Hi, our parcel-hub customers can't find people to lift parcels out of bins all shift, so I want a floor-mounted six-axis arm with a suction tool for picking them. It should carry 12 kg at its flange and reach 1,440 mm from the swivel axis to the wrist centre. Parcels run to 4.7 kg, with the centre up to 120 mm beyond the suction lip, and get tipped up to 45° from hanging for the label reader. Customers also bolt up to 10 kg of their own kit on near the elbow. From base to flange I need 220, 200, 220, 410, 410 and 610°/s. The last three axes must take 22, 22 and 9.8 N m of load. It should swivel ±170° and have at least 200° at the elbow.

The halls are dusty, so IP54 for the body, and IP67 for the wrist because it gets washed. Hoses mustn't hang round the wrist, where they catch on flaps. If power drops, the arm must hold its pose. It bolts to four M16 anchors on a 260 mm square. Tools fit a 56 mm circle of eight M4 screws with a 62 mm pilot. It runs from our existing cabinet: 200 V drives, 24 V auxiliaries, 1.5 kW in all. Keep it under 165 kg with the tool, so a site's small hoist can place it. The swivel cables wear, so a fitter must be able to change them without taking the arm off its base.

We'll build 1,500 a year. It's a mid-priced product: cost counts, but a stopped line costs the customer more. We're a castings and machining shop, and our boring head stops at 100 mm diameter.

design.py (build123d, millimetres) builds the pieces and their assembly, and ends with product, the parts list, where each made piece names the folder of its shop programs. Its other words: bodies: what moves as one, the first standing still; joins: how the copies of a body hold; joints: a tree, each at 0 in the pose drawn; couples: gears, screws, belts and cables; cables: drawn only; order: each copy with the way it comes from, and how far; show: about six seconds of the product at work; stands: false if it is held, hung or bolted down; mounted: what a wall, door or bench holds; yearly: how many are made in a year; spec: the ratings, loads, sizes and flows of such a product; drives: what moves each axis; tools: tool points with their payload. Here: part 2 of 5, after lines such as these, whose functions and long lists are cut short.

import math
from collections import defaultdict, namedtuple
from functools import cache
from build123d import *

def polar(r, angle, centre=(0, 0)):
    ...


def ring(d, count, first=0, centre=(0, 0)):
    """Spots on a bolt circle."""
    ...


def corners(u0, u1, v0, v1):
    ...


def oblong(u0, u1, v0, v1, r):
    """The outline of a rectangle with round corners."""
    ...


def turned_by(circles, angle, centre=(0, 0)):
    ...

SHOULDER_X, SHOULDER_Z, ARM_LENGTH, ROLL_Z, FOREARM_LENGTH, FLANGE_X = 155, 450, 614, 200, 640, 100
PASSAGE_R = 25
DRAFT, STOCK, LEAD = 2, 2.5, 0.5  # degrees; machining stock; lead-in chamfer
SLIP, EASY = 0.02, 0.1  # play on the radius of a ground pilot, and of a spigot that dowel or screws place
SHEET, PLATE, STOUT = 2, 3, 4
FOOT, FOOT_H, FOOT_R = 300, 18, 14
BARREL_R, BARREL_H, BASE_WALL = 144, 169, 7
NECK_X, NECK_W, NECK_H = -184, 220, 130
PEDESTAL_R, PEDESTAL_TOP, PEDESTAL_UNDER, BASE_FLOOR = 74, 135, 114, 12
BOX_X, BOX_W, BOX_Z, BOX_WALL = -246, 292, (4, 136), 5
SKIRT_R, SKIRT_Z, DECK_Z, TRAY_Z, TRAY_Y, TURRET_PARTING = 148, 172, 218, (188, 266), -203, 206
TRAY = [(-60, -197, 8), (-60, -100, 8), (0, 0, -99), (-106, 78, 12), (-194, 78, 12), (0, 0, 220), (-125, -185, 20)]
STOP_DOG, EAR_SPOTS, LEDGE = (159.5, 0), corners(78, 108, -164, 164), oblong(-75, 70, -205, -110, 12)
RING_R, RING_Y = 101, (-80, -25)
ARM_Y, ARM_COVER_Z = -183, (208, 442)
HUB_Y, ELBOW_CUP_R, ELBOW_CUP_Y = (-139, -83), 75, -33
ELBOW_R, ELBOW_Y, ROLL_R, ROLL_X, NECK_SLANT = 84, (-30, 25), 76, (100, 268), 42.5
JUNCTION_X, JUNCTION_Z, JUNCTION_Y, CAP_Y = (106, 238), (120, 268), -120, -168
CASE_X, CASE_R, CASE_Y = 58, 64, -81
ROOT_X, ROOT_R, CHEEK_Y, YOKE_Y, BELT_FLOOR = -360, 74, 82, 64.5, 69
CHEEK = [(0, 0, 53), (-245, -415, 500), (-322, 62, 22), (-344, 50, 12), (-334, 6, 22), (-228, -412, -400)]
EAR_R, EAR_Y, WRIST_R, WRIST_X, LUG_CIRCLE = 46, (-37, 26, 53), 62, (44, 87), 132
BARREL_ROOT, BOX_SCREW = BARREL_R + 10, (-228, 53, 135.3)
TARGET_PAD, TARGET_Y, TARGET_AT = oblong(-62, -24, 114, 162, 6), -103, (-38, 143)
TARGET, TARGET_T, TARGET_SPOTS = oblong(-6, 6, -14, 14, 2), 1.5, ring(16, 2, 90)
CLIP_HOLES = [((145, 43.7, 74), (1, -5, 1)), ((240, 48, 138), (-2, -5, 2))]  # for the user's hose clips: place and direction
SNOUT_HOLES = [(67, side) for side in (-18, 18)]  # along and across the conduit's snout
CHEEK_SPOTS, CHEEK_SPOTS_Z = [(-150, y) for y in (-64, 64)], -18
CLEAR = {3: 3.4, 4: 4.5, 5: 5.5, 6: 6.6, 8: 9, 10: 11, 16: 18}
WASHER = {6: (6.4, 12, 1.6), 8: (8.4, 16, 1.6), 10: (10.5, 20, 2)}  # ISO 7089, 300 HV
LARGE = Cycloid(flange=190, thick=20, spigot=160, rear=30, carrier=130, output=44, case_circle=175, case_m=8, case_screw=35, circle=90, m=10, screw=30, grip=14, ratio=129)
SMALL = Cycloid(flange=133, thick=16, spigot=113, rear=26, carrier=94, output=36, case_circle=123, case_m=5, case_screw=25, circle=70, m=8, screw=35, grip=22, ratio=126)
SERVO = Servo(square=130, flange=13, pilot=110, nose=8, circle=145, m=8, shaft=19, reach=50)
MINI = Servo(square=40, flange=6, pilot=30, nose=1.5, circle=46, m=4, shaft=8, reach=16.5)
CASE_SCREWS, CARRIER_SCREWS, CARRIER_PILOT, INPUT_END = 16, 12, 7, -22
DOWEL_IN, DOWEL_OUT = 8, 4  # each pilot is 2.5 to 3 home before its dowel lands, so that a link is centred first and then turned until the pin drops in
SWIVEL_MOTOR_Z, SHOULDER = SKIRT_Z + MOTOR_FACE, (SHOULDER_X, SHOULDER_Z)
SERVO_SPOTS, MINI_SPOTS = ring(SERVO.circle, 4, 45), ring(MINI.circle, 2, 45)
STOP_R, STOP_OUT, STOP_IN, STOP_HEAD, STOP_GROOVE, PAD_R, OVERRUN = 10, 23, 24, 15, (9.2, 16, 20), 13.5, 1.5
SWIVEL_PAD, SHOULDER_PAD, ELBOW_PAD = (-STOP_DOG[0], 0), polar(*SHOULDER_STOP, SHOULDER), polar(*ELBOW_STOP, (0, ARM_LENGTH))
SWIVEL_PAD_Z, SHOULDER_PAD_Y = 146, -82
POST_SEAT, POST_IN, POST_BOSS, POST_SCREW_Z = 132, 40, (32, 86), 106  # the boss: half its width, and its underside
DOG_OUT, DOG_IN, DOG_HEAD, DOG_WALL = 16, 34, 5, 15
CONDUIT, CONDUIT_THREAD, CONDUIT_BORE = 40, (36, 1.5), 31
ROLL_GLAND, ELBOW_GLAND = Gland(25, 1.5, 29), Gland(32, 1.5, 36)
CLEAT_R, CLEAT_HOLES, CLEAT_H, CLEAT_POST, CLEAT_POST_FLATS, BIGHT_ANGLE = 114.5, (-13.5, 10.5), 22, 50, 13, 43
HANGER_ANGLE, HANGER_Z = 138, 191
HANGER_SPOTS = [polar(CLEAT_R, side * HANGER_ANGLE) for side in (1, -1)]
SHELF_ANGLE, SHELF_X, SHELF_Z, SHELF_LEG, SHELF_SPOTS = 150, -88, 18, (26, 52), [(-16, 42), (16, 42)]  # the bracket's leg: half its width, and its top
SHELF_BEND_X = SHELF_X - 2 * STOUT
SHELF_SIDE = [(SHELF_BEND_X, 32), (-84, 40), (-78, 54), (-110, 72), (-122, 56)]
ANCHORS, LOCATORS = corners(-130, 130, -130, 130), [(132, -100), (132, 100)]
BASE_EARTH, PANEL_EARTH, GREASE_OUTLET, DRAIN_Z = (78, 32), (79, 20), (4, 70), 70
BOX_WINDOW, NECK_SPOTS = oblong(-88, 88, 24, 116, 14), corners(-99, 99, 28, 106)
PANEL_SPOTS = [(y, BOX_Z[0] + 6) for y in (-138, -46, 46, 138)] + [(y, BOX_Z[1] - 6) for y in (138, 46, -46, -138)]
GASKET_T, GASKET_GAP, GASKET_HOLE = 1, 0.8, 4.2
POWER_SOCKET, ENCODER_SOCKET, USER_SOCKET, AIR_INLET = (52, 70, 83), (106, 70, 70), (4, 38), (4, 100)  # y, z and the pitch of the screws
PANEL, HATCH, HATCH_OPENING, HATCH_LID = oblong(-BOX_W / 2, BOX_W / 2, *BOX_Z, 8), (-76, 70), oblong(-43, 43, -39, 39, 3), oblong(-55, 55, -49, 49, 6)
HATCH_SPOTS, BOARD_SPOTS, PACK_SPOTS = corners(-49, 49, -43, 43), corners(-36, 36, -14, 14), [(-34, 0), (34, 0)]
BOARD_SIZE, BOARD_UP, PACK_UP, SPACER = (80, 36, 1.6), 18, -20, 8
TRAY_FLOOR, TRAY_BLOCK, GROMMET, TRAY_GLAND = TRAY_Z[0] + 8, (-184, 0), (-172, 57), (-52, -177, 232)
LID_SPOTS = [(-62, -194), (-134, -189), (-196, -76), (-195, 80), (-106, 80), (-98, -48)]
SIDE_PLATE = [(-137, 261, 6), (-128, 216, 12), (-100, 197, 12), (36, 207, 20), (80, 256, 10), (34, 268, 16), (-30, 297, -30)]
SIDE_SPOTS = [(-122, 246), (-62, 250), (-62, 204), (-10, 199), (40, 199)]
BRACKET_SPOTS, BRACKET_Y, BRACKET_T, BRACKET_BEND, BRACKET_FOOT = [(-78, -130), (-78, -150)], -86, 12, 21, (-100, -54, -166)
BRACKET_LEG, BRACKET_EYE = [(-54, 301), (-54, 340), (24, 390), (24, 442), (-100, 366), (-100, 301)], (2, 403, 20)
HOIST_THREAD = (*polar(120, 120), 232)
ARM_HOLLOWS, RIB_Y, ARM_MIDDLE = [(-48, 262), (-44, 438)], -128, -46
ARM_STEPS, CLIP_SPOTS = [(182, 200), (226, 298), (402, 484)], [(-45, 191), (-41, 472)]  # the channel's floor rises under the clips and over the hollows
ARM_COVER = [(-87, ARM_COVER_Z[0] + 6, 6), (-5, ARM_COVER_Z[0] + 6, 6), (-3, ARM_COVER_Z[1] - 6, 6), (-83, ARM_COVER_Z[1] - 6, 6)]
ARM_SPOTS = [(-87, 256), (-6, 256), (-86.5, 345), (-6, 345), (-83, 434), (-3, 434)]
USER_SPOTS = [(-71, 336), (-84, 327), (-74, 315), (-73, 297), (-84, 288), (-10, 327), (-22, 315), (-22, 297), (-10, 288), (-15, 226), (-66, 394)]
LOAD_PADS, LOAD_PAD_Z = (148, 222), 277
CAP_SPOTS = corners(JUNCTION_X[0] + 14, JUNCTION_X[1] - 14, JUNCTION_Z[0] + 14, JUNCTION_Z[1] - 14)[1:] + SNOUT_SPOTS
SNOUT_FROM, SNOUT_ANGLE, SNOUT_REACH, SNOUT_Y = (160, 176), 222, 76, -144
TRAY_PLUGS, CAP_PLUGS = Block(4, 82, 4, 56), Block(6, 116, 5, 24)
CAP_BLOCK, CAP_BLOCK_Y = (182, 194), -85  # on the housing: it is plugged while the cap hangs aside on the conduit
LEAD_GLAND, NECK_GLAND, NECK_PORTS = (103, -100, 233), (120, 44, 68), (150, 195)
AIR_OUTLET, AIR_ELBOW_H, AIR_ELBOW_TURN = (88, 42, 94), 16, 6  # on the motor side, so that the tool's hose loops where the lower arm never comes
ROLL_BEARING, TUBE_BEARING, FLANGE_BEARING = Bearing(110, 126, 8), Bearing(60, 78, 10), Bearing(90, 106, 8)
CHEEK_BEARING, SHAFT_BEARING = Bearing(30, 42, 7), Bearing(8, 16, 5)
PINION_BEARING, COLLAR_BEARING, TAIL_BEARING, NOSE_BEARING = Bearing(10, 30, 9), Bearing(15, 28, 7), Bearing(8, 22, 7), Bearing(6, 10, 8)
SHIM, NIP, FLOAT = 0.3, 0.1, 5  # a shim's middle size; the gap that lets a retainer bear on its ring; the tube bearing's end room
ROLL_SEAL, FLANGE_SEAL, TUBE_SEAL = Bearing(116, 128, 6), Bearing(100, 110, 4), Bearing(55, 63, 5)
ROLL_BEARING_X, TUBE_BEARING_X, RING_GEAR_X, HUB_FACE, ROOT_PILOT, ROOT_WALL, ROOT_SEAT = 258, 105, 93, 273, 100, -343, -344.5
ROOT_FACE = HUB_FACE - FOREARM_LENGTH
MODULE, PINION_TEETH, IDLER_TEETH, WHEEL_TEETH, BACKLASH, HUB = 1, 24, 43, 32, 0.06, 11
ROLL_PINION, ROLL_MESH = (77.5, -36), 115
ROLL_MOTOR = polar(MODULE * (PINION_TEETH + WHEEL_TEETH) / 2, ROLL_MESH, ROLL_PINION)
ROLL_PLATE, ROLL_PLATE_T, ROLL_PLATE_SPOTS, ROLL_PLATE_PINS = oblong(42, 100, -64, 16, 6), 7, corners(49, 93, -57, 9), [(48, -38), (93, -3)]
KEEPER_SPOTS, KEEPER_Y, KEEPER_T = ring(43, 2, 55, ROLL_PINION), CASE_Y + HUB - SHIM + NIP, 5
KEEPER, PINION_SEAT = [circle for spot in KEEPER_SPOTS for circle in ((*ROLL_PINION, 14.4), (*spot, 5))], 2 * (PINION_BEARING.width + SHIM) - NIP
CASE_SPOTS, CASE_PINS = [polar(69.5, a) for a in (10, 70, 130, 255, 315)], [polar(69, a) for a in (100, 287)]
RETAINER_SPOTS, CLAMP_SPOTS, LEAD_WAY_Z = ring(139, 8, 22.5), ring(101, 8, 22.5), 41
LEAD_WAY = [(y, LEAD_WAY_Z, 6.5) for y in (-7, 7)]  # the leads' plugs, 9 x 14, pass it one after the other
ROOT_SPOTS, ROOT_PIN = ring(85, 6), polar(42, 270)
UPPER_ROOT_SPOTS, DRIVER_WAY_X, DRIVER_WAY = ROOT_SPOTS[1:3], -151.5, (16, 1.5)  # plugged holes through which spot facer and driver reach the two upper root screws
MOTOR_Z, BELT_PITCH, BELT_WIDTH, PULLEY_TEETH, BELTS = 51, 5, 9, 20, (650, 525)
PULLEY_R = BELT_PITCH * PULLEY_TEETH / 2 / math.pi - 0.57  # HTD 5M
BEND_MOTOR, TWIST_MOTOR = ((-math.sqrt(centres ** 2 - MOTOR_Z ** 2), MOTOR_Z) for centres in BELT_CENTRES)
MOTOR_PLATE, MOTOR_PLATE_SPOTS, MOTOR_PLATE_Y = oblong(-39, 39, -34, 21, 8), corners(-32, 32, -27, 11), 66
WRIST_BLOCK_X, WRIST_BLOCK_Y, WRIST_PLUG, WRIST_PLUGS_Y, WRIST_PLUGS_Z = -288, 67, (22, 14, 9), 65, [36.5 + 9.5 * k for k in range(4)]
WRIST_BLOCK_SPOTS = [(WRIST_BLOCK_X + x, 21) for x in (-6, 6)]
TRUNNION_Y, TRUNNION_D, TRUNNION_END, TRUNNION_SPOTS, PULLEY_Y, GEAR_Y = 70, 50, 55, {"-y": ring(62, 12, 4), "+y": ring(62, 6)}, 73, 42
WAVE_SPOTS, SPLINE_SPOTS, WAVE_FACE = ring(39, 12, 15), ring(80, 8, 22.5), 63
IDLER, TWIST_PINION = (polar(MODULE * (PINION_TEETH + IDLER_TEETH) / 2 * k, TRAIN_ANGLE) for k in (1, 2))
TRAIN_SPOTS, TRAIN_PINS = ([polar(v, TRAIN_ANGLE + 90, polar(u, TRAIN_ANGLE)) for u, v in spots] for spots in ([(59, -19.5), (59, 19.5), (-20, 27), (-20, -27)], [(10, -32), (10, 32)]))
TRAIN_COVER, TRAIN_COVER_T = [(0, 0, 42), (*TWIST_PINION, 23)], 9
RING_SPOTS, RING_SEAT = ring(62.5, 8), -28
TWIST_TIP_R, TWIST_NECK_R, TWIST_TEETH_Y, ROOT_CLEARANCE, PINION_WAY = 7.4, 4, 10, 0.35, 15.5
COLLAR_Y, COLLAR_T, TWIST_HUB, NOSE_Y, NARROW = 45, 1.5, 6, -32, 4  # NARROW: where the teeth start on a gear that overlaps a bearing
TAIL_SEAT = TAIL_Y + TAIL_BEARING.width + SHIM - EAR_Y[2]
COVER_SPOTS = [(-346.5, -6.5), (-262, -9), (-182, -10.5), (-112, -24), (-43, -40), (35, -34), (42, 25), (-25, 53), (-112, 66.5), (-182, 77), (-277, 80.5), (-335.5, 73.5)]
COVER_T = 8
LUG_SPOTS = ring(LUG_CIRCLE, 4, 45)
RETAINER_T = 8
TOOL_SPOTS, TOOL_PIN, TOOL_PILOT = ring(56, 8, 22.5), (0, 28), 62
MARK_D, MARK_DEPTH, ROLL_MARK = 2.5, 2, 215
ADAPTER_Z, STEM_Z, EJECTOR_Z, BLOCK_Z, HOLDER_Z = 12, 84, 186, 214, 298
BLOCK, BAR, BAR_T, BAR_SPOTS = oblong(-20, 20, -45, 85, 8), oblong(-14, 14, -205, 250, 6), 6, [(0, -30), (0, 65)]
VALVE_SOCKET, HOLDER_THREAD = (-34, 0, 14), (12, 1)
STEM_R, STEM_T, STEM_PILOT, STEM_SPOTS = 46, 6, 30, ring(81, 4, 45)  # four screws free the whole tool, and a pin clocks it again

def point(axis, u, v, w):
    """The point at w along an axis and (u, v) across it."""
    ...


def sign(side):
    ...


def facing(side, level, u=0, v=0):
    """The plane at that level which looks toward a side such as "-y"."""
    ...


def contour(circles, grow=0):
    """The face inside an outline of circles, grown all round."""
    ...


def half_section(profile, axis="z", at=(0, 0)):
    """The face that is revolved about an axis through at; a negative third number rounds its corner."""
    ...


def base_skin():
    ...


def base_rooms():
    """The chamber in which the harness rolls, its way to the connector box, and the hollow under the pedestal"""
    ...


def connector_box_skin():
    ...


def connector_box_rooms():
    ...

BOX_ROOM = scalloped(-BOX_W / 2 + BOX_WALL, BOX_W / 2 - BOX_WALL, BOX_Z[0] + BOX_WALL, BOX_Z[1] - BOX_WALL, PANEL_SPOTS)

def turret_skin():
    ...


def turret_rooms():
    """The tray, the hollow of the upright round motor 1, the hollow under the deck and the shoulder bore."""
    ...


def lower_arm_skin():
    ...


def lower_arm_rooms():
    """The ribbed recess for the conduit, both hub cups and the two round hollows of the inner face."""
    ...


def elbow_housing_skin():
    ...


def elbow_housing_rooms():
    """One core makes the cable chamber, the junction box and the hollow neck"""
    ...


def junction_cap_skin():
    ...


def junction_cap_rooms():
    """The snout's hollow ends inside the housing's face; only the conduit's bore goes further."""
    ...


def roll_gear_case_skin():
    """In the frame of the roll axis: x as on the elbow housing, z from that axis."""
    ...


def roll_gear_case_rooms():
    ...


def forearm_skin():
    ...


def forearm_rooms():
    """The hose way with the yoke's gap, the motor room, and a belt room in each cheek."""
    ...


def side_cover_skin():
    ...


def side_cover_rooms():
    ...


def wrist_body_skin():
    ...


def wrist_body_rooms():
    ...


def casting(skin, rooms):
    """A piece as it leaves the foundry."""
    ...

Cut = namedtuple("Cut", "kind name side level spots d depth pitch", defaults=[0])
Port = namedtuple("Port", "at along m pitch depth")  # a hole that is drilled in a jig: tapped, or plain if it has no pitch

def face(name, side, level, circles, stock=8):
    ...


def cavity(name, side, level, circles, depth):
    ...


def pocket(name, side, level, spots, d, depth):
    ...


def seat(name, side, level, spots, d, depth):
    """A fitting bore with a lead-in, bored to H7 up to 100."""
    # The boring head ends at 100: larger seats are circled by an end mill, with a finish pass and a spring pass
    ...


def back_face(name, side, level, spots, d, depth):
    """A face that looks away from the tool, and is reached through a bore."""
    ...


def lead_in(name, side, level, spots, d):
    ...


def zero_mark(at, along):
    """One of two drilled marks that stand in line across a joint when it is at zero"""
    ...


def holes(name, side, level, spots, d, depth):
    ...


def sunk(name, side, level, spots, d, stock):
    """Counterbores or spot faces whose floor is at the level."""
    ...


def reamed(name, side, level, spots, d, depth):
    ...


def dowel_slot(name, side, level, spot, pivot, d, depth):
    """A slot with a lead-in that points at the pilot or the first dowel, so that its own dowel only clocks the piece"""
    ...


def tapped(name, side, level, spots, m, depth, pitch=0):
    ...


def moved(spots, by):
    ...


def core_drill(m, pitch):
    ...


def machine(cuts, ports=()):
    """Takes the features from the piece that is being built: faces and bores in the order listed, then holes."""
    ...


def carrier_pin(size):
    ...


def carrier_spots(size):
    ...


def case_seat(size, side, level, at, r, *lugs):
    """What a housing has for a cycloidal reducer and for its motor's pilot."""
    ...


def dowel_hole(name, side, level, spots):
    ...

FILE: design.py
def dowel_pair(side, level, spots, depth):
    """A reamed hole and a slot, for two dowels of 4 that are pressed into the other piece."""
    first, second = spots
    return [reamed("first dowel", side, level, [first], 4, depth), dowel_slot("second dowel", side, level, second, first, 4, depth)]


def carrier_seat(size, side, floor, at, through):
    """What a link has for a reducer's output, which seats on the floor."""
    return [seat("carrier pilot", side, floor + CARRIER_PILOT, [at], size.carrier, CARRIER_PILOT), holes("carrier screws", side, floor, moved(carrier_spots(size), at), CLEAR[size.m], through),
            dowel_slot("carrier dowel", side, floor, *moved([carrier_pin(size)], at), at, 6, DOWEL_OUT + 1), tapped("grease outlet", side, floor, [at], 10, through, 1)]


def stop_socket(side, level, at, depth=STOP_IN):
    return [seat("stop socket", side, level, [at], 2 * STOP_R, depth), tapped("stop screw", side, level - sign(side) * depth, [at], 6, 13)]


def block_spots(size, at=(0, 0)):
    return ring(size.pitch, 2, 90, at)


O = (0, 0)
SWIVEL_FLOOR, SHOULDER_FLOOR, ELBOW_FLOOR, ELBOW_AT, ROLL_AT = SKIRT_Z - LARGE.output, RING_Y[0] - LARGE.output, ELBOW_Y[0] - SMALL.output, (0, ARM_LENGTH), (0, ROLL_Z)
BASE_CUTS = [
    face("foot", "-z", 0, oblong(NECK_X - 14, 162, -158, 158, 10), STOCK), reamed("locating holes", "-z", 0, LOCATORS, 12, FOOT_H + 2),
    sunk("carrier screw heads", "-z", PEDESTAL_UNDER, carrier_spots(LARGE), 17.5, 4), holes("anchors", "-z", 0, ANCHORS, CLEAR[16], FOOT_H + 1),
    face("barrel rim", "+z", BARREL_H, [(0, 0, BARREL_R + 5)], 4), face("pedestal", "+z", PEDESTAL_TOP, [(0, 0, PEDESTAL_R + 4)], 4),
    *carrier_seat(LARGE, "+z", SWIVEL_FLOOR, O, 19), sunk("anchor seats", "+z", FOOT_H - 1, ANCHORS, 32, 2),
    pocket("stop post seat", "+z", POST_SEAT + 3, [SWIVEL_PAD], 28, 3), seat("stop socket", "+z", POST_SEAT, [SWIVEL_PAD], 2 * STOP_R, POST_IN),
    face("neck", "-x", NECK_X, oblong(-120, 120, -8, 140, 10), 6), tapped("connector box", "-x", NECK_X, NECK_SPOTS, 6, 13), tapped("earth", "-x", NECK_X, [BASE_EARTH], 4, 10),
    tapped("set screw", "-x", NECK_X, [(0, POST_SCREW_Z)], 6, 17), sunk("cleat bracket seats", "-x", SHELF_X, SHELF_SPOTS, 20, 3), tapped("cleat bracket", "-x", SHELF_X, SHELF_SPOTS, 6, 13.5),
    holes("grease tube way", "-x", -PEDESTAL_R - 4, [(0, DRAIN_Z)], 16, 13)]
BASE_PORTS = [zero_mark((0, BARREL_R, BARREL_H - 5), (0, -1, 0))]
CONNECTOR_BOX_CUTS = [
    face("panel face", "-x", BOX_X, oblong(-152, 152, -2, 142, 10), 4), tapped("panel", "-x", BOX_X, PANEL_SPOTS, 4, 9),
    sunk("screw heads", "-x", NECK_X - 5, NECK_SPOTS, 12, 2), holes("neck screws", "-x", NECK_X - 5, NECK_SPOTS, CLEAR[6], 8),
    face("neck face", "+x", NECK_X, oblong(-152, 152, -2, 142, 10), 4)]
CONNECTOR_BOX_PORTS = [Port(BOX_SCREW, point("y", *polar(-1, 90 - DRAFT), 0), 6, 1, 10)]
TURRET_CUTS = [
    *case_seat(LARGE, "-z", SKIRT_Z, O, SKIRT_R + 1, (*STOP_DOG, 38)), back_face("motor face", "-z", SWIVEL_MOTOR_Z, [O], 176, 4), holes("shipping brackets", "-z", TURRET_PARTING, EAR_SPOTS, CLEAR[8], 18),
    *case_seat(LARGE, "-y", RING_Y[0], SHOULDER, RING_R + 0.5), back_face("motor face", "-y", RING_Y[1], [SHOULDER], 172, 4),
    face("side plate", "-y", TRAY_Y, oblong(-150, 80, 180, 276, 10), 4), tapped("side plate", "-y", TRAY_Y, SIDE_SPOTS, 5, 10),
    pocket("stop post seat", "-y", SHOULDER_PAD_Y - 3, [SHOULDER_PAD], 38, 3), *stop_socket("-y", SHOULDER_PAD_Y, SHOULDER_PAD),
    face("tray rim", "+z", TRAY_Z[1], [(u, v, r + 2) for u, v, r in TRAY], 4), tapped("tray lid", "+z", TRAY_Z[1], LID_SPOTS, 5, 10),
    *stop_socket("-z", SKIRT_Z, STOP_DOG, DOG_IN), holes("cleat post screws", "-z", HANGER_Z, HANGER_SPOTS, CLEAR[6], DECK_Z + 1 - HANGER_Z),
    *(cavity("cleat post slot", "-z", HANGER_Z - 5, turned_by([(CLEAT_R + u, 0, CLEAT_POST_FLATS / 2 + EASY) for u in (-2, 2)], side * HANGER_ANGLE), 5) for side in (1, -1))]
SWIVEL_INLET, SHOULDER_INLET = polar(73, 45), polar(73, 90, SHOULDER)
TURRET_PORTS = [
    *(Port((*spot, SWIVEL_MOTOR_Z), (0, 0, -1), 8, 1.25, 14) for spot in ring(SERVO.circle, 4)), Port((*SWIVEL_INLET, SWIVEL_MOTOR_Z), (0, 0, -1), 10, 1, 24),
    *(Port(point("y", *spot, RING_Y[1]), (0, -1, 0), 8, 1.25, 14) for spot in moved(SERVO_SPOTS, SHOULDER)), Port(point("y", *SHOULDER_INLET, RING_Y[1]), (0, -1, 0), 10, 1, 24),
    *(Port((*spot, TRAY_FLOOR), (0, 0, -1), 4, 0.7, 10) for spot in block_spots(TRAY_PLUGS, TRAY_BLOCK)), Port(TRAY_GLAND, (-1, 0, 0), *CONDUIT_THREAD, 20),
    *(Port((*spot, TRAY_Z[1]), (0, 0, -1), 10, 1.5, 20) for spot in BRACKET_SPOTS), Port(HOIST_THREAD, (0, 0, -1), 10, 1.5, 19),
    zero_mark((0, SKIRT_R - 1, SKIRT_Z + 5), (0, -1, 0)), zero_mark((SHOULDER_X + RING_R, RING_Y[0] + 7, SHOULDER_Z), (-1, 0, 0))]
LOWER_ARM_CUTS = [
    face("hub rim", "+y", HUB_Y[1], [(0, 0, RING_R + 4)], 4), pocket("hub cup", "+y", HUB_Y[1], [O], LARGE.flange + 2, HUB_Y[1] - SHOULDER_FLOOR - CARRIER_PILOT),
    *carrier_seat(LARGE, "+y", SHOULDER_FLOOR, O, 27),
    face("elbow rim", "+y", ELBOW_CUP_Y, [(*ELBOW_AT, ELBOW_CUP_R + 4), (*ELBOW_PAD, 30)], 4), pocket("elbow cup", "+y", ELBOW_CUP_Y, [ELBOW_AT], SMALL.flange + 2, ELBOW_CUP_Y - ELBOW_FLOOR - CARRIER_PILOT),
    *carrier_seat(SMALL, "+y", ELBOW_FLOOR, ELBOW_AT, 37), *stop_socket("+y", ELBOW_CUP_Y, ELBOW_PAD),
    *(sunk("washer seats", "-y", floor - size.grip + WASHER[size.m][2], moved(carrier_spots(size), at), WASHER[size.m][1] + 0.5, stock)
      for size, floor, at, stock in ((LARGE, SHOULDER_FLOOR, O, 20), (SMALL, ELBOW_FLOOR, ELBOW_AT, 30))),
    face("cover face", "-y", ARM_Y, oblong(-122, 18, 160, 480, 10), 4), tapped("cover", "-y", ARM_Y, ARM_SPOTS, 5, 10)]
LOWER_ARM_PORTS = [*(Port((x, -109.5, z), (0, -1, 0), 5, 0.8, 7) for x, z in USER_SPOTS), *(Port((x, RIB_Y, z), (0, 1, 0), 5, 0.8, 10) for x, z in CLIP_SPOTS),
                   *(Port(point("y", *spot, TARGET_Y), (0, -1, 0), 4, 0.7, 8) for spot in moved(TARGET_SPOTS, TARGET_AT)),
                   zero_mark((RING_R - 0.5, HUB_Y[1] - 5, 0), (-1, 0, 0)), zero_mark((-ELBOW_CUP_R, ELBOW_CUP_Y - 5, ARM_LENGTH), (1, 0, 0))]
ELBOW_HOUSING_CUTS = [
    *case_seat(SMALL, "-y", ELBOW_Y[0], O, ELBOW_R + 2),
    face("cap face", "-y", JUNCTION_Y, oblong(JUNCTION_X[0] - 5, JUNCTION_X[1] + 5, JUNCTION_Z[0] - 5, JUNCTION_Z[1] + 5, 35), 4), tapped("cap", "-y", JUNCTION_Y, CAP_SPOTS, 5, 10),
    sunk("plug block seats", "-y", CAP_BLOCK_Y, block_spots(CAP_PLUGS, CAP_BLOCK), 16, 3), tapped("plug block", "-y", CAP_BLOCK_Y, block_spots(CAP_PLUGS, CAP_BLOCK), 5, 14),
    face("motor face", "+y", ELBOW_Y[1], [(0, 0, ELBOW_R + 2)], 4), tapped("motor", "+y", ELBOW_Y[1], SERVO_SPOTS, 8, 14),
    face("neck gland seat", "+y", NECK_GLAND[1], [(*NECK_GLAND[::2], 23)], 4), face("air outlet seat", "+y", AIR_OUTLET[1], [(*AIR_OUTLET[::2], 14)], 4),
    pocket("gland seat", "-x", ROLL_X[0], [LEAD_GLAND[1:]], 34, LEAD_GLAND[0] - ROLL_X[0]),
    face("front", "+x", ROLL_X[1], [(*ROLL_AT, ROLL_R + 4)]), seat("roll bearing", "+x", ROLL_X[1], [ROLL_AT], ROLL_BEARING.outer, ROLL_X[1] - ROLL_BEARING_X),
    pocket("bearing shoulder", "+x", ROLL_BEARING_X, [ROLL_AT], 121, 11), tapped("retainer", "+x", ROLL_X[1], moved(RETAINER_SPOTS, ROLL_AT), 4, 12),
    face("rear", "-x", ROLL_X[0], [(*ROLL_AT, ROLL_R + 1.5)], 12), seat("tube bearing", "-x", ROLL_X[0], [ROLL_AT], TUBE_BEARING.outer, 15 + FLOAT),
    tapped("gear case", "-x", ROLL_X[0], moved(CASE_SPOTS, ROLL_AT), 5, 9),
    reamed("gear case dowels", "-x", ROLL_X[0], moved(CASE_PINS, ROLL_AT), 4, 6),
    face("load pads", "+z", LOAD_PAD_Z, oblong(128, 242, -52, 52, 10), 5), tapped("load pads", "+z", LOAD_PAD_Z, corners(*LOAD_PADS, -36, 36), 6, 10)]
NECK_UNDER = [point("y", *polar(83.3, NECK_SLANT - 90, polar(along, NECK_SLANT)), 0) for along in NECK_PORTS]
NECK_UP, ELBOW_INLET = point("y", *polar(1, NECK_SLANT + 90), 0), (-ELBOW_R - 0.5, 8, 0)
ELBOW_HOUSING_PORTS = [Port(NECK_UNDER[0], NECK_UP, 20, 1, 12), Port(NECK_UNDER[1], NECK_UP, 16, 1, 12), Port(AIR_OUTLET, (0, -1, 0), 16, 1, 20),
                       Port(LEAD_GLAND, (1, 0, 0), *ROLL_GLAND[:2], 22), Port(NECK_GLAND, (0, -1, 0), *ELBOW_GLAND[:2], 22), Port(ELBOW_INLET, (1, 0, 0), 10, 1, 32),
                       *(Port(spot, tuple(Vector(way).normalized()), 4, 0.7, 4) for spot, way in CLIP_HOLES),
                       zero_mark((-ELBOW_R, ELBOW_Y[0] + 8, 0), (1, 0, 0)), zero_mark((ROLL_X[1] - 4, *polar(ROLL_R, ROLL_MARK, ROLL_AT)), (0, *polar(-1, ROLL_MARK)))]
JUNCTION_CAP_CUTS = [
    face("joint face", "+y", JUNCTION_Y, oblong(78, 244, 98, 274, 12), 4), holes("screws", "+y", JUNCTION_Y, CAP_SPOTS, CLEAR[5], 6)]
SNOUT, SNOUT_OUT = point("y", *polar(SNOUT_REACH, SNOUT_ANGLE, SNOUT_FROM), SNOUT_Y), Vector(point("y", *polar(1, SNOUT_ANGLE), 0))
JUNCTION_CAP_PORTS = [Port(SNOUT, tuple(-SNOUT_OUT), *CONDUIT_THREAD, 30),
                      *(Port(point("y", *polar(side, SNOUT_ANGLE + 90, polar(reach, SNOUT_ANGLE, SNOUT_FROM)), CAP_Y - 1), (0, 1, 0), 4, 0.7, 6) for reach, side in SNOUT_HOLES)]
ROLL_GEAR_CASE_CUTS = [
    face("joint face", "+x", ROLL_X[0], oblong(CASE_Y - 21, 82, -82, 82, 10), 4), pocket("ring gear room", "+x", ROLL_X[0], [O], 111, 17.5),
    holes("screws", "+x", ROLL_X[0], CASE_SPOTS, CLEAR[5], 10), *dowel_pair("+x", ROLL_X[0], CASE_PINS[::-1], 5),
    face("seal face", "-x", CASE_X, [(1.5, 0, 36)], 4), seat("seal", "-x", CASE_X, [O], TUBE_SEAL.outer, TUBE_SEAL.width), pocket("tube way", "-x", CASE_X + TUBE_SEAL.width, [O], 57, 9),
    sunk("screw heads", "-x", ROLL_X[0] - 8, CASE_SPOTS, 10, 4),
    face("motor plate face", "-y", CASE_Y, oblong(34, 108, -72, 44, 10), 9),
    cavity("gear room", "-y", CASE_Y, [(*ROLL_PINION, 18.5), (*KEEPER_SPOTS[0], 6.5), (*ROLL_MOTOR, 14.5), (*KEEPER_SPOTS[1], 6.5)], KEEPER_Y - CASE_Y),
    pocket("washer room", "-y", KEEPER_Y, [ROLL_MOTOR], 16, 3), seat("pinion bearings", "-y", KEEPER_Y, [ROLL_PINION], PINION_BEARING.outer, PINION_SEAT),
    pocket("inner ring relief", "-y", KEEPER_Y + PINION_SEAT, [ROLL_PINION], 22, 0.5), tapped("keeper", "-y", KEEPER_Y, KEEPER_SPOTS, 4, 10.2),
    sunk("pinion way", "-y", -19, [ROLL_PINION], 15, 33), tapped("motor plate", "-y", CASE_Y, ROLL_PLATE_SPOTS, 4, 8.2), reamed("plate dowels", "-y", CASE_Y, ROLL_PLATE_PINS, 4, 6)]
ROLL_GEAR_CASE_PORTS = [Port((80, *polar(CASE_R - 0.6, angle)), (0, *polar(-1, angle)), 10, 1, 25) for angle in (90, 0)]
FOREARM_CUTS = [
    *(cut for side, motor in (("-y", BEND_MOTOR), ("+y", TWIST_MOTOR)) for cut in (
        face("cover face", side, sign(side) * CHEEK_Y, [(u, v, r + 2) for u, v, r in CHEEK], 4), face("trunnion face", side, sign(side) * TRUNNION_Y, [(0, 0, 39)], 3),
        face("motor plate seat", side, sign(side) * MOTOR_PLATE_Y, moved(oblong(-41.5, 41.5, -34.5, 21.5, 9.5), motor), CHEEK_Y - MOTOR_PLATE_Y),
        seat("trunnion", side, sign(side) * TRUNNION_Y, [O], TRUNNION_D, 7), tapped("trunnion screws", side, sign(side) * TRUNNION_Y, TRUNNION_SPOTS[side], 4, 7.5),
        tapped("motor plate screws", side, sign(side) * MOTOR_PLATE_Y, moved(MOTOR_PLATE_SPOTS, motor), 4, 10.5), tapped("cover screws", side, sign(side) * CHEEK_Y, COVER_SPOTS, 4, 9.5))),
    face("root face", "-x", ROOT_FACE, [(0, 0, 58)], 6), Cut("spigot", "root pilot", "-x", ROOT_FACE, [O], ROOT_PILOT - 2 * EASY, ROOT_X - ROOT_FACE, ROOT_R + 3),
    pocket("passage", "-x", ROOT_FACE, [O], 2 * PASSAGE_R, ROOT_WALL + 1 - ROOT_FACE), holes("root screws", "-x", ROOT_FACE, ROOT_SPOTS, CLEAR[6], ROOT_WALL + 1 - ROOT_FACE),
    cavity("lead way", "-x", ROOT_FACE, LEAD_WAY, 27.6), *dowel_hole("root dowel", "-x", ROOT_FACE, [ROOT_PIN]),
    face("plug block seat", "+y", WRIST_BLOCK_Y, oblong(WRIST_BLOCK_X - 16, WRIST_BLOCK_X + 16, 11, 42, 9.5), 4), tapped("plug block", "+y", WRIST_BLOCK_Y, WRIST_BLOCK_SPOTS, 4, 8.2),
    sunk("washer seats", "+x", ROOT_SEAT, UPPER_ROOT_SPOTS + ROOT_SPOTS[4:], core_drill(*DRIVER_WAY), 12), sunk("side washer seats", "+x", ROOT_SEAT, ROOT_SPOTS[::3], 16, 3),
    sunk("plug seats", "+x", DRIVER_WAY_X, UPPER_ROOT_SPOTS, 16.5, 5), tapped("driver ways", "+x", DRIVER_WAY_X, UPPER_ROOT_SPOTS, DRIVER_WAY[0], 12, DRIVER_WAY[1]),
    sunk("clip seats", "-z", CHEEK_SPOTS_Z, CHEEK_SPOTS, 10, 5), tapped("hose clips", "-z", CHEEK_SPOTS_Z, CHEEK_SPOTS, 5, 8)]
FOREARM_PORTS = [zero_mark((CHEEK[0][2] + 0.5, 7 - CHEEK_Y, 0), (-1, 0, 0)), zero_mark((ROOT_X + 4, *polar(ROOT_R, ROLL_MARK)), (0, *polar(-1, ROLL_MARK)))]
WRIST_BODY_CUTS = [
    face("front", "+x", WRIST_X[1], [(0, 0, 78)], 6), seat("flange bearing", "+x", WRIST_X[1], [O], FLANGE_BEARING.outer, 10), pocket("bearing shoulder", "+x", 77, [O], 100, 4),
    pocket("ring gear room", "+x", 73, [O], 86, 21), seat("tube seal", "+x", 52, [O], TUBE_SEAL.outer, 6.5), pocket("tube way", "+x", 45.5, [O], 56, 3.5),
    tapped("retainer", "+x", WRIST_X[1], LUG_SPOTS, 4, 10),
    face("reducer face", "-y", EAR_Y[0], [(0, 0, EAR_R + 1.5)], 16), seat("reducer pilot", "-y", EAR_Y[0], [O], 50, 2.5), tapped("reducer", "-y", EAR_Y[0], SPLINE_SPOTS, 4, 12.5),
    face("gear cover face", "+y", EAR_Y[2], [(0, 0, EAR_R + 3), (*TWIST_PINION, 25)], 10), pocket("idler room", "+y", EAR_Y[2], [IDLER], 48, EAR_Y[2] - COLLAR_Y),
    pocket("input gear room", "+y", EAR_Y[2], [O], 29, HUB), pocket("washer room", "+y", GEAR_Y, [O], 16, 3), pocket("wheel room", "+y", EAR_Y[2], [TWIST_PINION], 31, EAR_Y[2] - COLLAR_Y),
    seat("idler bearing", "+y", COLLAR_Y, [IDLER], SHAFT_BEARING.outer, COLLAR_Y - GEAR_Y + SHAFT_BEARING.width), pocket("shaft relief", "+y", GEAR_Y - SHAFT_BEARING.width, [IDLER], 13.5, 0.5),
    seat("collar bearing", "+y", COLLAR_Y, [TWIST_PINION], COLLAR_BEARING.outer, COLLAR_BEARING.width + SHIM),
    pocket("inner ring relief", "+y", COLLAR_Y - COLLAR_BEARING.width - SHIM, [TWIST_PINION], 23, 0.5),
    sunk("pinion way", "+y", NOSE_Y, [TWIST_PINION], PINION_WAY, COLLAR_Y - NOSE_Y), reamed("nose bearing", "+y", NOSE_Y, [TWIST_PINION], NOSE_BEARING.outer, NOSE_BEARING.width),
    tapped("gear cover", "+y", EAR_Y[2], TRAIN_SPOTS, 4, 7.2), reamed("cover dowels", "+y", EAR_Y[2], TRAIN_PINS, 4, 6)]
WRIST_BODY_PORTS = [*(Port((66.5, 0, way * WRIST_R), (0, 0, -way), 10, 1, 21) for way in (1, -1)), zero_mark((64, -WRIST_R, 0), (0, 1, 0))]


def side_cover_cuts(way):
    """A side cover lies with its joint face at y = 0, and its outside toward way."""
    inside, outside = ("+y", "-y")[::-way]
    return [face("joint face", inside, 0, [(u, v, r + 17) for u, v, r in CHEEK], 2), holes("screws", inside, 0, COVER_SPOTS, CLEAR[4], COVER_T / 2),
            sunk("screw heads", outside, way * 3, COVER_SPOTS, 11, COVER_T - 2)]


ROLL_PLATE_CUTS = [
    seat("motor pilot", "-z", 0, [ROLL_MOTOR], MINI.pilot, ROLL_PLATE_T + 0.5), tapped("motor", "+z", ROLL_PLATE_T, moved(MINI_SPOTS, ROLL_MOTOR), 4, ROLL_PLATE_T + 1.5),
    sunk("screw heads", "+z", 3, ROLL_PLATE_SPOTS, 7.5, 4), holes("screws", "-z", 0, ROLL_PLATE_SPOTS, CLEAR[4], ROLL_PLATE_T),
    pocket("nut room", "-z", 0, [ROLL_PINION], 17, 5.5),
    *dowel_pair("-z", 0, ROLL_PLATE_PINS, ROLL_PLATE_T + 0.4)]
GEAR_COVER_CUTS = [
    seat("cheek bearing", "-z", 0, [O], CHEEK_BEARING.outer - 0.02, CHEEK_BEARING.width), sunk("screw heads", "-z", 5, TRAIN_SPOTS, 7.5, 5),
    pocket("gear way", "+z", TRAIN_COVER_T, [O], 38, 3), seat("idler bearing", "+z", TRAIN_COVER_T, [IDLER], SHAFT_BEARING.outer, SHAFT_BEARING.width + SHIM),
    seat("tail bearing", "+z", TRAIN_COVER_T, [TWIST_PINION], TAIL_BEARING.outer, TAIL_SEAT), pocket("tail relief", "+z", TRAIN_COVER_T - TAIL_SEAT, [TWIST_PINION], 16, 0.3),
    pocket("shaft relief", "+z", TRAIN_COVER_T - SHAFT_BEARING.width - SHIM, [IDLER], 13, 0.5), holes("screws", "+z", TRAIN_COVER_T, TRAIN_SPOTS, CLEAR[4], 6),
    *dowel_pair("+z", TRAIN_COVER_T, TRAIN_PINS, 5)]

TOOL_BLOCK_CUTS = [tapped("ejector", "-z", 0, [O], 20, 12.5, 1.5), tapped("cup holder", "+z", BLOCK_Z - EJECTOR_Z, [O], HOLDER_THREAD[0], 14, HOLDER_THREAD[1]), tapped("bar", "+z", BLOCK_Z - EJECTOR_Z, BAR_SPOTS, 5, 9)]

HUB_T, HUB_RIM = HUB_FACE - ROLL_BEARING_X, 6.5
ROLL_HUB = [(30, 0.2, LEAD), (ROLL_BEARING.bore / 2, 0.2, LEAD), (ROLL_BEARING.bore / 2, ROLL_BEARING.width), (ROLL_SEAL.bore / 2, ROLL_BEARING.width), (ROLL_SEAL.bore / 2, HUB_T + HUB_RIM, 1),
            (ROOT_PILOT / 2, HUB_T + HUB_RIM, LEAD), (ROOT_PILOT / 2, HUB_T), (30, HUB_T)]
ROLL_HUB_CUTS = [tapped("forearm screws", "+z", HUB_T, ROOT_SPOTS, 6, HUB_T + 2), cavity("lead way", "+z", HUB_T, LEAD_WAY, HUB_T), reamed("dowel", "+z", HUB_T, [ROOT_PIN], 6, DOWEL_IN + 0.5),
                 tapped("clamp screws", "-z", 0.2, CLAMP_SPOTS, 4, 8.5)]
STOP_PIN, DOG_PIN = ([(CLEAR[6] / 2, -inside), (STOP_R - SLIP, -inside, 1), (STOP_R - SLIP, outside, 1), (5.5, outside), (5.5, head), (CLEAR[6] / 2, head)]
                     for inside, outside, head in ((STOP_IN, STOP_OUT, STOP_HEAD), (DOG_IN, DOG_OUT, DOG_HEAD)))
POST_END = POST_SEAT - POST_IN - SWIVEL_PAD_Z
SWIVEL_PIN = [(0, POST_END), (STOP_R - SLIP, POST_END, 1), (STOP_R - SLIP, STOP_OUT, 1), (0, STOP_OUT)]
CLAMP_RING = [(32.3, 0, LEAD), (58, 0, LEAD), (58, 5), (32.3, 5)]
CLAMP_RING_CUTS = [holes("screws", "+z", 5, CLAMP_SPOTS, CLEAR[4], 5), cavity("lead way", "+z", 5, LEAD_WAY, 5.2)]
TUBE_X, TUBE_PRESS, TUBE_THREAD = 55, 0.03, (58, 1.5, 28, 35)
TUBE_L = HUB_FACE - 0.5 - TUBE_X
GUIDE_TUBE = [(PASSAGE_R, 0, LEAD), (27.5, 0, 1), (27.5, 28), (29, 28, 1), (29, 35), (27.9, 35), (27.9, 38.5), (30, 38.5, LEAD), (30, 60), (32, 60), (32, 203.2), (30 + TUBE_PRESS, 203.2),
              (30 + TUBE_PRESS, TUBE_L, 1), (PASSAGE_R, TUBE_L, LEAD)]
Key = namedtuple("Key", "width height length floor")  # DIN 6885; floor: of its seat, from the axis
SERVO_KEY, TUBE_KEY, SHAFT_KEY = Key(6, 6, 28, 6), Key(4, 4, 10, 28), Key(2, 2, 6, 2.8)
TUBE_KEY_Z = 44.5
ROLL_RETAINER = [(60.5, -2), (ROLL_BEARING.outer / 2 - EASY, -2, 0.3), (ROLL_BEARING.outer / 2 - EASY, NIP), (ROLL_R, NIP), (ROLL_R, 10, 1), (ROLL_SEAL.outer / 2, 10, LEAD), (ROLL_SEAL.outer / 2, 4), (60.5, 4)]
ROLL_RETAINER_CUTS = [sunk("screw heads", "+z", 5.5, RETAINER_SPOTS, 7.5, 4.5), holes("screws", "+z", 5.5, RETAINER_SPOTS, CLEAR[4], 6)]
SEAL_FLOOR = RETAINER_T - FLANGE_SEAL.width
FLANGE_RETAINER = [(50.5, -2), (FLANGE_BEARING.outer / 2 - EASY, -2, 0.3), (FLANGE_BEARING.outer / 2 - EASY, NIP), (74, NIP), (74, RETAINER_T), (FLANGE_SEAL.outer / 2, RETAINER_T, LEAD),
                   (FLANGE_SEAL.outer / 2, SEAL_FLOOR), (50.5, SEAL_FLOOR)]
FLANGE_RETAINER_CUTS = [sunk("screw heads", "+z", 4, LUG_SPOTS, 7.5, 4), holes("screws", "+z", 4, LUG_SPOTS, CLEAR[4], 4.5)]
FLANGE_RETAINER_PORTS = [zero_mark((-58.5, 0, RETAINER_T), (0, 0, -1))]
FLANGE = [(PASSAGE_R, -56.5, LEAD), (27.5, -56.5, 0.8), (27.5, -22.6), (FLANGE_BEARING.bore / 2, -22.6, LEAD), (FLANGE_BEARING.bore / 2, -15), (48, -15), (48, -11.8), (FLANGE_SEAL.bore / 2, -11.8),
          (FLANGE_SEAL.bore / 2, -5, 0.8), (TOOL_PILOT / 2 - SLIP, -5), (TOOL_PILOT / 2 - SLIP, 0, 0.3), (PASSAGE_R, 0, 0.3)]
FLANGE_CUTS = [tapped("tool screws", "+z", 0, TOOL_SPOTS, 4, 8), reamed("tool pin", "+z", 0, [TOOL_PIN], 4, 6)]
FLANGE_PORTS = [*(Port((*spot, -22.6), (0, 0, 1), 3, 0.5, 8) for spot in RING_SPOTS), zero_mark((-47, 0, -5), (0, 0, -1))]
TRUNNION_L = PULLEY_Y - TRUNNION_END
TRUNNION = [(8, 0, 0.3), (CHEEK_BEARING.bore / 2 - 0.005, 0, LEAD), (CHEEK_BEARING.bore / 2 - 0.005, WAVE_FACE - TRUNNION_END), (TRUNNION_D / 2 - SLIP, WAVE_FACE - TRUNNION_END, LEAD),
            (TRUNNION_D / 2 - SLIP, TRUNNION_Y - TRUNNION_END), (36, TRUNNION_Y - TRUNNION_END), (36, TRUNNION_L, LEAD), (8, TRUNNION_L, 0.3), (8, TRUNNION_L - 5), (7, TRUNNION_L - 5), (7, 5), (8, 5)]
TWIST_TRUNNION_CUTS = [holes("flange screws", "+z", TRUNNION_L, TRUNNION_SPOTS["+y"], CLEAR[4], 3.5)]
BEND_TRUNNION_CUTS = [holes("flange screws", "+z", TRUNNION_L, TRUNNION_SPOTS["-y"], CLEAR[4], 3.5), sunk("screw heads", "+z", TRUNNION_L - 4.5, WAVE_SPOTS, 7.5, 4.5),
                      holes("reducer screws", "+z", TRUNNION_L - 4.5, WAVE_SPOTS, CLEAR[4], 6)]
SHAFT_R, SHAFT_END, SHAFT_L = MINI.shaft / 2, 1.5, PULLEY_Y + HUB - GEAR_Y
TIGHT = 0.004  # k5, on the radius
INPUT_SHAFT = [(0, SHAFT_END), (SHAFT_R, SHAFT_END, 0.3), (SHAFT_R, HUB), (5.2, HUB), (5.2, HUB + 2), (SHAFT_R, HUB + 2), (SHAFT_R, SHAFT_L - SHAFT_END, 0.3), (0, SHAFT_L - SHAFT_END)]
INPUT_SHAFT_CUTS = [tapped("end screw", "-z", SHAFT_END, [O], 3, 6), tapped("end screw", "+z", SHAFT_L - SHAFT_END, [O], 3, 6)]
SPACER_L = TRUNNION_L - 2 * SHAFT_BEARING.width
BEARING_SPACER = corners(SHAFT_R + 0.05, 5.2, 0, SPACER_L)
INPUT_KEYS = (HUB / 2, SHAFT_L - HUB / 2)
GROOVE_R, GROOVE_DEPTH, GROOVE_FLANK, GROOVE_TIP_R = 1.6, 2.2, 6, 0.5  # HTD 5M, for a belt tooth 3.05 wide and 2.06 high
PULLEY_FLANGE, PULLEY_RIM_R, FLARE_R, FLARE = 1.7, 17.5, 16, 0.3  # both flanges lean away from the belt
PULLEY_TOP = PULLEY_FLANGE + BELT_WIDTH + 1
PULLEY = [(SHAFT_R, 0), (6.2, 0), (6.2, 0.5), (PULLEY_RIM_R, 0.5), (PULLEY_RIM_R, PULLEY_FLANGE - FLARE), (FLARE_R, PULLEY_FLANGE),
          (PULLEY_R, PULLEY_FLANGE), (PULLEY_R, PULLEY_TOP), (9, PULLEY_TOP), (9, HUB), (SHAFT_R, HUB)]
EJECTOR_THREAD = (20, 1.5)
TOOL_ADAPTER = [(TOOL_PILOT / 2, -4, LEAD), (STEM_R, -4, 3), (STEM_R, ADAPTER_Z, LEAD), (STEM_PILOT / 2, ADAPTER_Z, LEAD), (STEM_PILOT / 2, 0), (TOOL_PILOT / 2, 0)]
TOOL_ADAPTER_CUTS = [sunk("screw heads", "+z", 6, TOOL_SPOTS, 7.5, 6), holes("screws", "+z", 6, TOOL_SPOTS, CLEAR[4], 6.5), reamed("pins", "+z", ADAPTER_Z, [TOOL_PIN], 4, ADAPTER_Z + 0.5),
                     tapped("stem", "+z", ADAPTER_Z, STEM_SPOTS, 5, 11.3), lead_in("flange pin", "-z", 0, [TOOL_PIN], 4)]
TOOL_STEM = [(9.2, 4), (STEM_PILOT / 2 - SLIP, 4, 1), (STEM_PILOT / 2 - SLIP, ADAPTER_Z), (STEM_R, ADAPTER_Z, LEAD), (STEM_R, ADAPTER_Z + STEM_T, LEAD), (34, ADAPTER_Z + STEM_T), (30, STEM_Z, 2),
             (10, STEM_Z), (10, STEM_Z - 15), (9.2, STEM_Z - 15)]
TOOL_STEM_CUTS = [holes("screws", "-z", ADAPTER_Z, STEM_SPOTS, CLEAR[5], STEM_T + 0.5), reamed("pin", "-z", ADAPTER_Z, [TOOL_PIN], 4.03, 4), lead_in("pin", "-z", ADAPTER_Z, [TOOL_PIN], 4)]
STEM_WINDOW = (42, 22)


def gear_blank(teeth, start=1, end=HUB - 1, hub=HUB):
    """The teeth run from start to end, and the hub from 0."""
    tip = MODULE * (teeth + 2) / 2
    return [(SHAFT_R, 0), *[(6.2, 0), (6.2, start)] * (start > 0), (tip, start, 0.3), (tip, end, 0.3), (6.2, end), (6.2, hub), (SHAFT_R, hub)]


def end_washer(*rim):
    """A washer with a pilot for the hub's bore and a countersink for ISO 10642 M3."""
    return [(1.7, -1.2), (SHAFT_R - 0.05, -1.2), (SHAFT_R - 0.05, 0), *rim, (rim[-1][0], 2, 0.3), (3.4, 2), (1.7, 0.3)]


PINION_BLANK, WHEEL_BLANK, TWIST_BLANK = gear_blank(PINION_TEETH), gear_blank(WHEEL_TEETH, KEEPER_T + 1), gear_blank(PINION_TEETH, 0, TWIST_HUB - 0.5, TWIST_HUB)
IDLER_TIP = MODULE * (IDLER_TEETH + 2) / 2
IDLER_BLANK = [(0, -5), (SHAFT_R, -5, 0.3), (SHAFT_R, 0), (5.2, 0), (5.2, NARROW), (IDLER_TIP, NARROW, 0.3), (IDLER_TIP, HUB - 1, 0.3), (5.2, HUB - 1), (5.2, HUB), (SHAFT_R, HUB), (SHAFT_R, HUB + 5, 0.3), (0, HUB + 5)]
CAP_STEP = PULLEY_TOP + NIP - HUB
PULLEY_CAP, GEAR_WASHER = end_washer((8.5, 0), (8.5, CAP_STEP), (PULLEY_R, CAP_STEP), (PULLEY_RIM_R, CAP_STEP + FLARE)), end_washer((6.2, 0))


# ---- Cast pieces
def make_base():
    with BuildPart() as base:
        add(casting(base_skin, base_rooms))
        machine(BASE_CUTS, BASE_PORTS)
    return base.part


def make_connector_box():
    with BuildPart() as box:
        add(casting(connector_box_skin, connector_box_rooms))
        machine(CONNECTOR_BOX_CUTS, CONNECTOR_BOX_PORTS)
    return box.part


def make_turret():
    with BuildPart() as turret:
        add(casting(turret_skin, turret_rooms))
        machine(TURRET_CUTS, TURRET_PORTS)
    return turret.part


def make_lower_arm():
    with BuildPart() as arm:
        add(casting(lower_arm_skin, lower_arm_rooms))
        machine(LOWER_ARM_CUTS, LOWER_ARM_PORTS)
    return arm.part


def make_elbow_housing():
    with BuildPart() as housing:
        add(casting(elbow_housing_skin, elbow_housing_rooms))
        machine(ELBOW_HOUSING_CUTS, ELBOW_HOUSING_PORTS)
    return housing.part


def make_junction_cap():
    with BuildPart() as cap:
        add(casting(junction_cap_skin, junction_cap_rooms))
        machine(JUNCTION_CAP_CUTS, JUNCTION_CAP_PORTS)
    return cap.part


def make_roll_gear_case():
    with BuildPart() as case:
        add(casting(roll_gear_case_skin, roll_gear_case_rooms))
        machine(ROLL_GEAR_CASE_CUTS, ROLL_GEAR_CASE_PORTS)
    return case.part


def make_forearm():
    with BuildPart() as forearm:
        add(casting(forearm_skin, forearm_rooms))
        machine(FOREARM_CUTS, FOREARM_PORTS)
    return forearm.part


def make_right_side_cover():
    with BuildPart() as cover:
        add(casting(side_cover_skin, side_cover_rooms))
        machine(side_cover_cuts(-1))
    return cover.part


def make_left_side_cover():
    with BuildPart() as cover:
        add(make_right_side_cover())
        mirror(about=Plane.XZ, mode=Mode.REPLACE)
    return cover.part


def make_wrist_body():
    with BuildPart() as wrist:
        add(casting(wrist_body_skin, wrist_body_rooms))
        machine(WRIST_BODY_CUTS, WRIST_BODY_PORTS)
    return wrist.part


# ---- Sheet pieces
def socket_spots(pitch):
    """The screws of a heavy rectangular connector, sizes 6B and 10B."""
    return corners(-16, 16, -pitch / 2, pitch / 2)


PANEL_PORTS = [*(Port((*spot, STOUT), (0, 0, -1), 4, 0.7, 6) for spot in [PANEL_EARTH, *moved(HATCH_SPOTS, HATCH)] + [s for at in (POWER_SOCKET, ENCODER_SOCKET) for s in moved(socket_spots(at[2]), at)]),
               Port((*USER_SOCKET, STOUT), (0, 0, -1), 20, 1, 6), *(Port((*spot, STOUT), (0, 0, -1), 16, 1, 6) for spot in (AIR_INLET, GREASE_OUTLET))]
BATTERY_LID_PORTS = [Port((*spot, PLATE), (0, 0, -1), 3, 0.5, 4) for spot in moved(BOARD_SPOTS, (0, BOARD_UP)) + moved(PACK_SPOTS, (0, PACK_UP))]


def make_connector_panel():
    with BuildPart() as panel:
        with BuildSketch():
            add(contour(PANEL))
            for y, z, pitch in (POWER_SOCKET, ENCODER_SOCKET):
                with Locations((y, z)):
                    RectangleRounded(35, pitch - 18, 2, mode=Mode.SUBTRACT)
            add(contour(moved(HATCH_OPENING, HATCH)), mode=Mode.SUBTRACT)
            with Locations(*PANEL_SPOTS):
                Circle(CLEAR[4] / 2, mode=Mode.SUBTRACT)
        extrude(amount=STOUT)
        machine([], PANEL_PORTS)
    return panel.part


def make_battery_lid():
    with BuildPart() as lid:
        with BuildSketch():
            add(contour(HATCH_LID))
            with Locations(*HATCH_SPOTS):
                Circle(CLEAR[4] / 2, mode=Mode.SUBTRACT)
        extrude(amount=PLATE)
        machine([], BATTERY_LID_PORTS)
    return lid.part


def make_tray_lid():
    with BuildPart() as lid:
        with BuildSketch():
            add(contour(TRAY, -2.2))
            for spots, d in ((LID_SPOTS, CLEAR[5]), (BRACKET_SPOTS, CLEAR[10]), ([GROMMET], 28)):
                with Locations(*spots):
                    Circle(d / 2, mode=Mode.SUBTRACT)
        extrude(amount=SHEET)
    return lid.part


def make_side_plate():
    with BuildPart() as plate:
        with BuildSketch():
            add(contour(SIDE_PLATE))
            with Locations(*SIDE_SPOTS):
                Circle(CLEAR[5] / 2, mode=Mode.SUBTRACT)
        extrude(amount=STOUT)
    return plate.part


def make_arm_cover():
    with BuildPart() as cover:
        with BuildSketch():
            add(contour(ARM_COVER))
            with Locations(*ARM_SPOTS):
                Circle(CLEAR[5] / 2, mode=Mode.SUBTRACT)
        extrude(amount=SHEET)
    return cover.part


def make_zeroing_plate():
    with BuildPart() as plate:
        with BuildSketch():
            add(contour(TARGET))
            with Locations(*TARGET_SPOTS):
                Circle(CLEAR[4] / 2, mode=Mode.SUBTRACT)
        extrude(amount=TARGET_T)
    return plate.part


def make_lifting_bracket():
    """In the turret's frame: a foot on the tray, one bend, and a cranked leg with an eye."""
    x0, x1, toe = BRACKET_FOOT
    floor, outer = TRAY_Z[1] + SHEET, BRACKET_BEND + BRACKET_T
    with BuildPart() as bracket:
        with BuildSketch(Plane.XY.offset(floor)):
            Polygon(*corners(x0, x1, toe, BRACKET_Y - outer), align=None)
            fillet(vertices().group_by(Axis.Y)[0], 6)
            with Locations(*BRACKET_SPOTS):
                Circle(CLEAR[10] / 2, mode=Mode.SUBTRACT)
        extrude(amount=BRACKET_T)
        revolve(bracket.faces().sort_by(Axis.Y)[-1], Axis((0, BRACKET_Y - outer, floor + outer), (1, 0, 0)), 90)
        with BuildSketch(facing("-y", BRACKET_Y)):
            Polygon(*BRACKET_LEG, align=None)
            fillet(vertices().filter_by_position(Axis.Y, floor + outer + 1, 500), 10)
            with Locations(BRACKET_EYE[:2]):
                Circle(BRACKET_EYE[2] / 2, mode=Mode.SUBTRACT)
        extrude(amount=BRACKET_T)
    return bracket.part


CLEAT_BRACKET_PORTS = [Port((*polar(CLEAT_R, side * SHELF_ANGLE), SHELF_Z + STOUT), (0, 0, -1), 6, 1, 6) for side in (1, -1)]


def make_cleat_bracket():
    """In the base's frame: a shelf for the two lower cleats, and a leg that lies on the pedestal's bosses"""
    (half, top), bend_z = SHELF_LEG, SHELF_Z + 2 * STOUT
    with BuildPart() as bracket:
        with BuildSketch(Plane.YZ.offset(SHELF_X - STOUT)):
            Polygon(*corners(-half, half, bend_z, top), align=None)
            fillet(vertices().group_by(Axis.Y)[-1], 6)
            with Locations(*SHELF_SPOTS):
                Circle(CLEAR[6] / 2, mode=Mode.SUBTRACT)
        extrude(amount=STOUT)
        revolve(bracket.faces().sort_by(Axis.Z)[0], Axis((SHELF_BEND_X, 0, bend_z), (0, 1, 0)), 90)
        with BuildSketch(Plane.XY.offset(SHELF_Z)):
            Polygon(*SHELF_SIDE, *((x, -y) for x, y in reversed(SHELF_SIDE)), align=None)
            fillet(vertices(), 5)
        extrude(amount=STOUT)
        machine([], CLEAT_BRACKET_PORTS)
    return bracket.part


MOTOR_PLATE_PORTS = [Port((*spot, STOUT), (0, 0, -1), 4, 0.7, 6) for spot in ring(MINI.circle, 4, 45)]


def make_motor_plate():
    """Its slots let the motor slide to tension the belt"""
    with BuildPart() as plate:
        with BuildSketch():
            add(contour(MOTOR_PLATE))
            Circle(MINI.pilot / 2 + 0.15, mode=Mode.SUBTRACT)
            with Locations(*MOTOR_PLATE_SPOTS):
                SlotOverall(CLEAR[4] + 2, CLEAR[4], mode=Mode.SUBTRACT)
        extrude(amount=STOUT)
        machine([], MOTOR_PLATE_PORTS)
    return plate.part


def make_bearing_keeper():
    """Clamps the outer rings of the roll pinion's bearings between their shims"""
    with BuildPart() as keeper:
        with BuildSketch():
            add(contour(KEEPER))
            for spots, d in (([ROLL_PINION], 22), (KEEPER_SPOTS, CLEAR[4])):
                with Locations(*spots):
                    Circle(d / 2, mode=Mode.SUBTRACT)
        extrude(amount=KEEPER_T)
    return keeper.part


def make_cover_gasket():
    with BuildPart() as gasket:
        with BuildSketch():
            add(contour(CHEEK))
            add(contour(CHEEK, -4.5), mode=Mode.SUBTRACT)
            with Locations(*COVER_SPOTS):
                Circle(5.5)
            add(contour(CHEEK), mode=Mode.INTERSECT)
            with Locations(*COVER_SPOTS):
                Circle(GASKET_HOLE / 2, mode=Mode.SUBTRACT)
        extrude(amount=GASKET_T)
    return gasket.part


def flat_gasket(outer, window, spots):
    with BuildPart() as gasket:
        with BuildSketch():
            add(contour(outer))
            add(contour(window), mode=Mode.SUBTRACT)
            with Locations(*spots):
                Circle(GASKET_HOLE / 2, mode=Mode.SUBTRACT)
        extrude(amount=GASKET_T)
    return gasket.part


def make_panel_gasket():
    return flat_gasket(PANEL, BOX_ROOM, PANEL_SPOTS)


def make_lid_gasket():
    return flat_gasket(HATCH_LID, HATCH_OPENING, HATCH_SPOTS)


def make_tool_bar():
    with BuildPart() as bar:
        with BuildSketch():
            add(contour(BAR))
            Circle(8, mode=Mode.SUBTRACT)
            with Locations(*BAR_SPOTS):
                Circle(CLEAR[5] / 2, mode=Mode.SUBTRACT)
        extrude(amount=BAR_T)
    return bar.part


# ---- Milled pieces
def make_roll_motor_plate():
    with BuildPart() as plate:
        extrude(contour(ROLL_PLATE), amount=ROLL_PLATE_T)
        machine(ROLL_PLATE_CUTS)
    return plate.part


def make_gear_cover():
    with BuildPart() as cover:
        extrude(contour(TRAIN_COVER), amount=TRAIN_COVER_T)
        machine(GEAR_COVER_CUTS)
    return cover.part


def make_tool_block():
    with BuildPart() as block:
        extrude(contour(BLOCK), amount=BLOCK_Z - EJECTOR_Z)
        machine(TOOL_BLOCK_CUTS)
    return block.part


# ---- Turned pieces
def key_outline(key, z):
    return Plane(origin=(key.floor, 0, z), x_dir=(0, 0, 1), z_dir=(1, 0, 0)) * contour([(way * (key.length - key.width) / 2, 0, key.width / 2) for way in (-1, 1)])


def key_seat(key, z):
    extrude(key_outline(key, z), amount=key.height, mode=Mode.SUBTRACT)


def keyway(key, z0, z1):
    add(Solid.make_box(key.floor + key.height + 0.2, key.width, z1 - z0, Plane((0, -key.width / 2, z0))), mode=Mode.SUBTRACT)


def tooth_gaps(teeth, module=MODULE):
    """The gaps of a 20 degree involute gear that has a tooth on +x."""
    pitch_r, pressure = module * teeth / 2, math.radians(20)
    base_r, root_r = pitch_r * math.cos(pressure), pitch_r - 1.25 * module

    def half_gap(r):
        roll = math.acos(min(base_r / r, 1))
        return math.degrees(math.pi / 2 / teeth + BACKLASH / 2 / pitch_r + math.tan(roll) - roll - math.tan(pressure) + pressure)

    radii = (max(base_r, root_r + 0.3 * module), pitch_r, pitch_r + 1.2 * module)
    left, right = ([polar(r, 180 / teeth + way * half_gap(r)) for r in (root_r, *radii)] for way in (-1, 1))
    gap = Face(Wire([Edge.make_line(*left[:2]), Edge.make_three_point_arc(*left[1:]), Edge.make_line(left[3], right[3]),
                     Edge.make_three_point_arc(*right[:0:-1]), Edge.make_line(right[1], right[0]), Edge.make_line(right[0], left[0])]))
    return [gap.rotate(Axis.Z, 360 * k / teeth) for k in range(teeth)]


def make_stop_dog():
    with BuildPart() as dog:
        revolve(half_section(DOG_PIN), Axis.Z)
    return dog.part


def grooved_post(profile):
    """The groove that keeps the pad lies at the tip, where it bends least"""
    r, z0, z1 = STOP_GROOVE
    with BuildPart() as post:
        revolve(half_section(profile), Axis.Z)
        revolve(half_section(corners(r, r + 2, z0, z1)), Axis.Z, mode=Mode.SUBTRACT)
    return post.part


def make_stop_post():
    return grooved_post(STOP_PIN)


def make_swivel_post():
    return grooved_post(SWIVEL_PIN)


def make_bearing_spacer():
    """Takes the pull of the pulley's end screw from one inner ring to the other, past the balls"""
    with BuildPart() as spacer:
        revolve(half_section(BEARING_SPACER), Axis.Z)
    return spacer.part
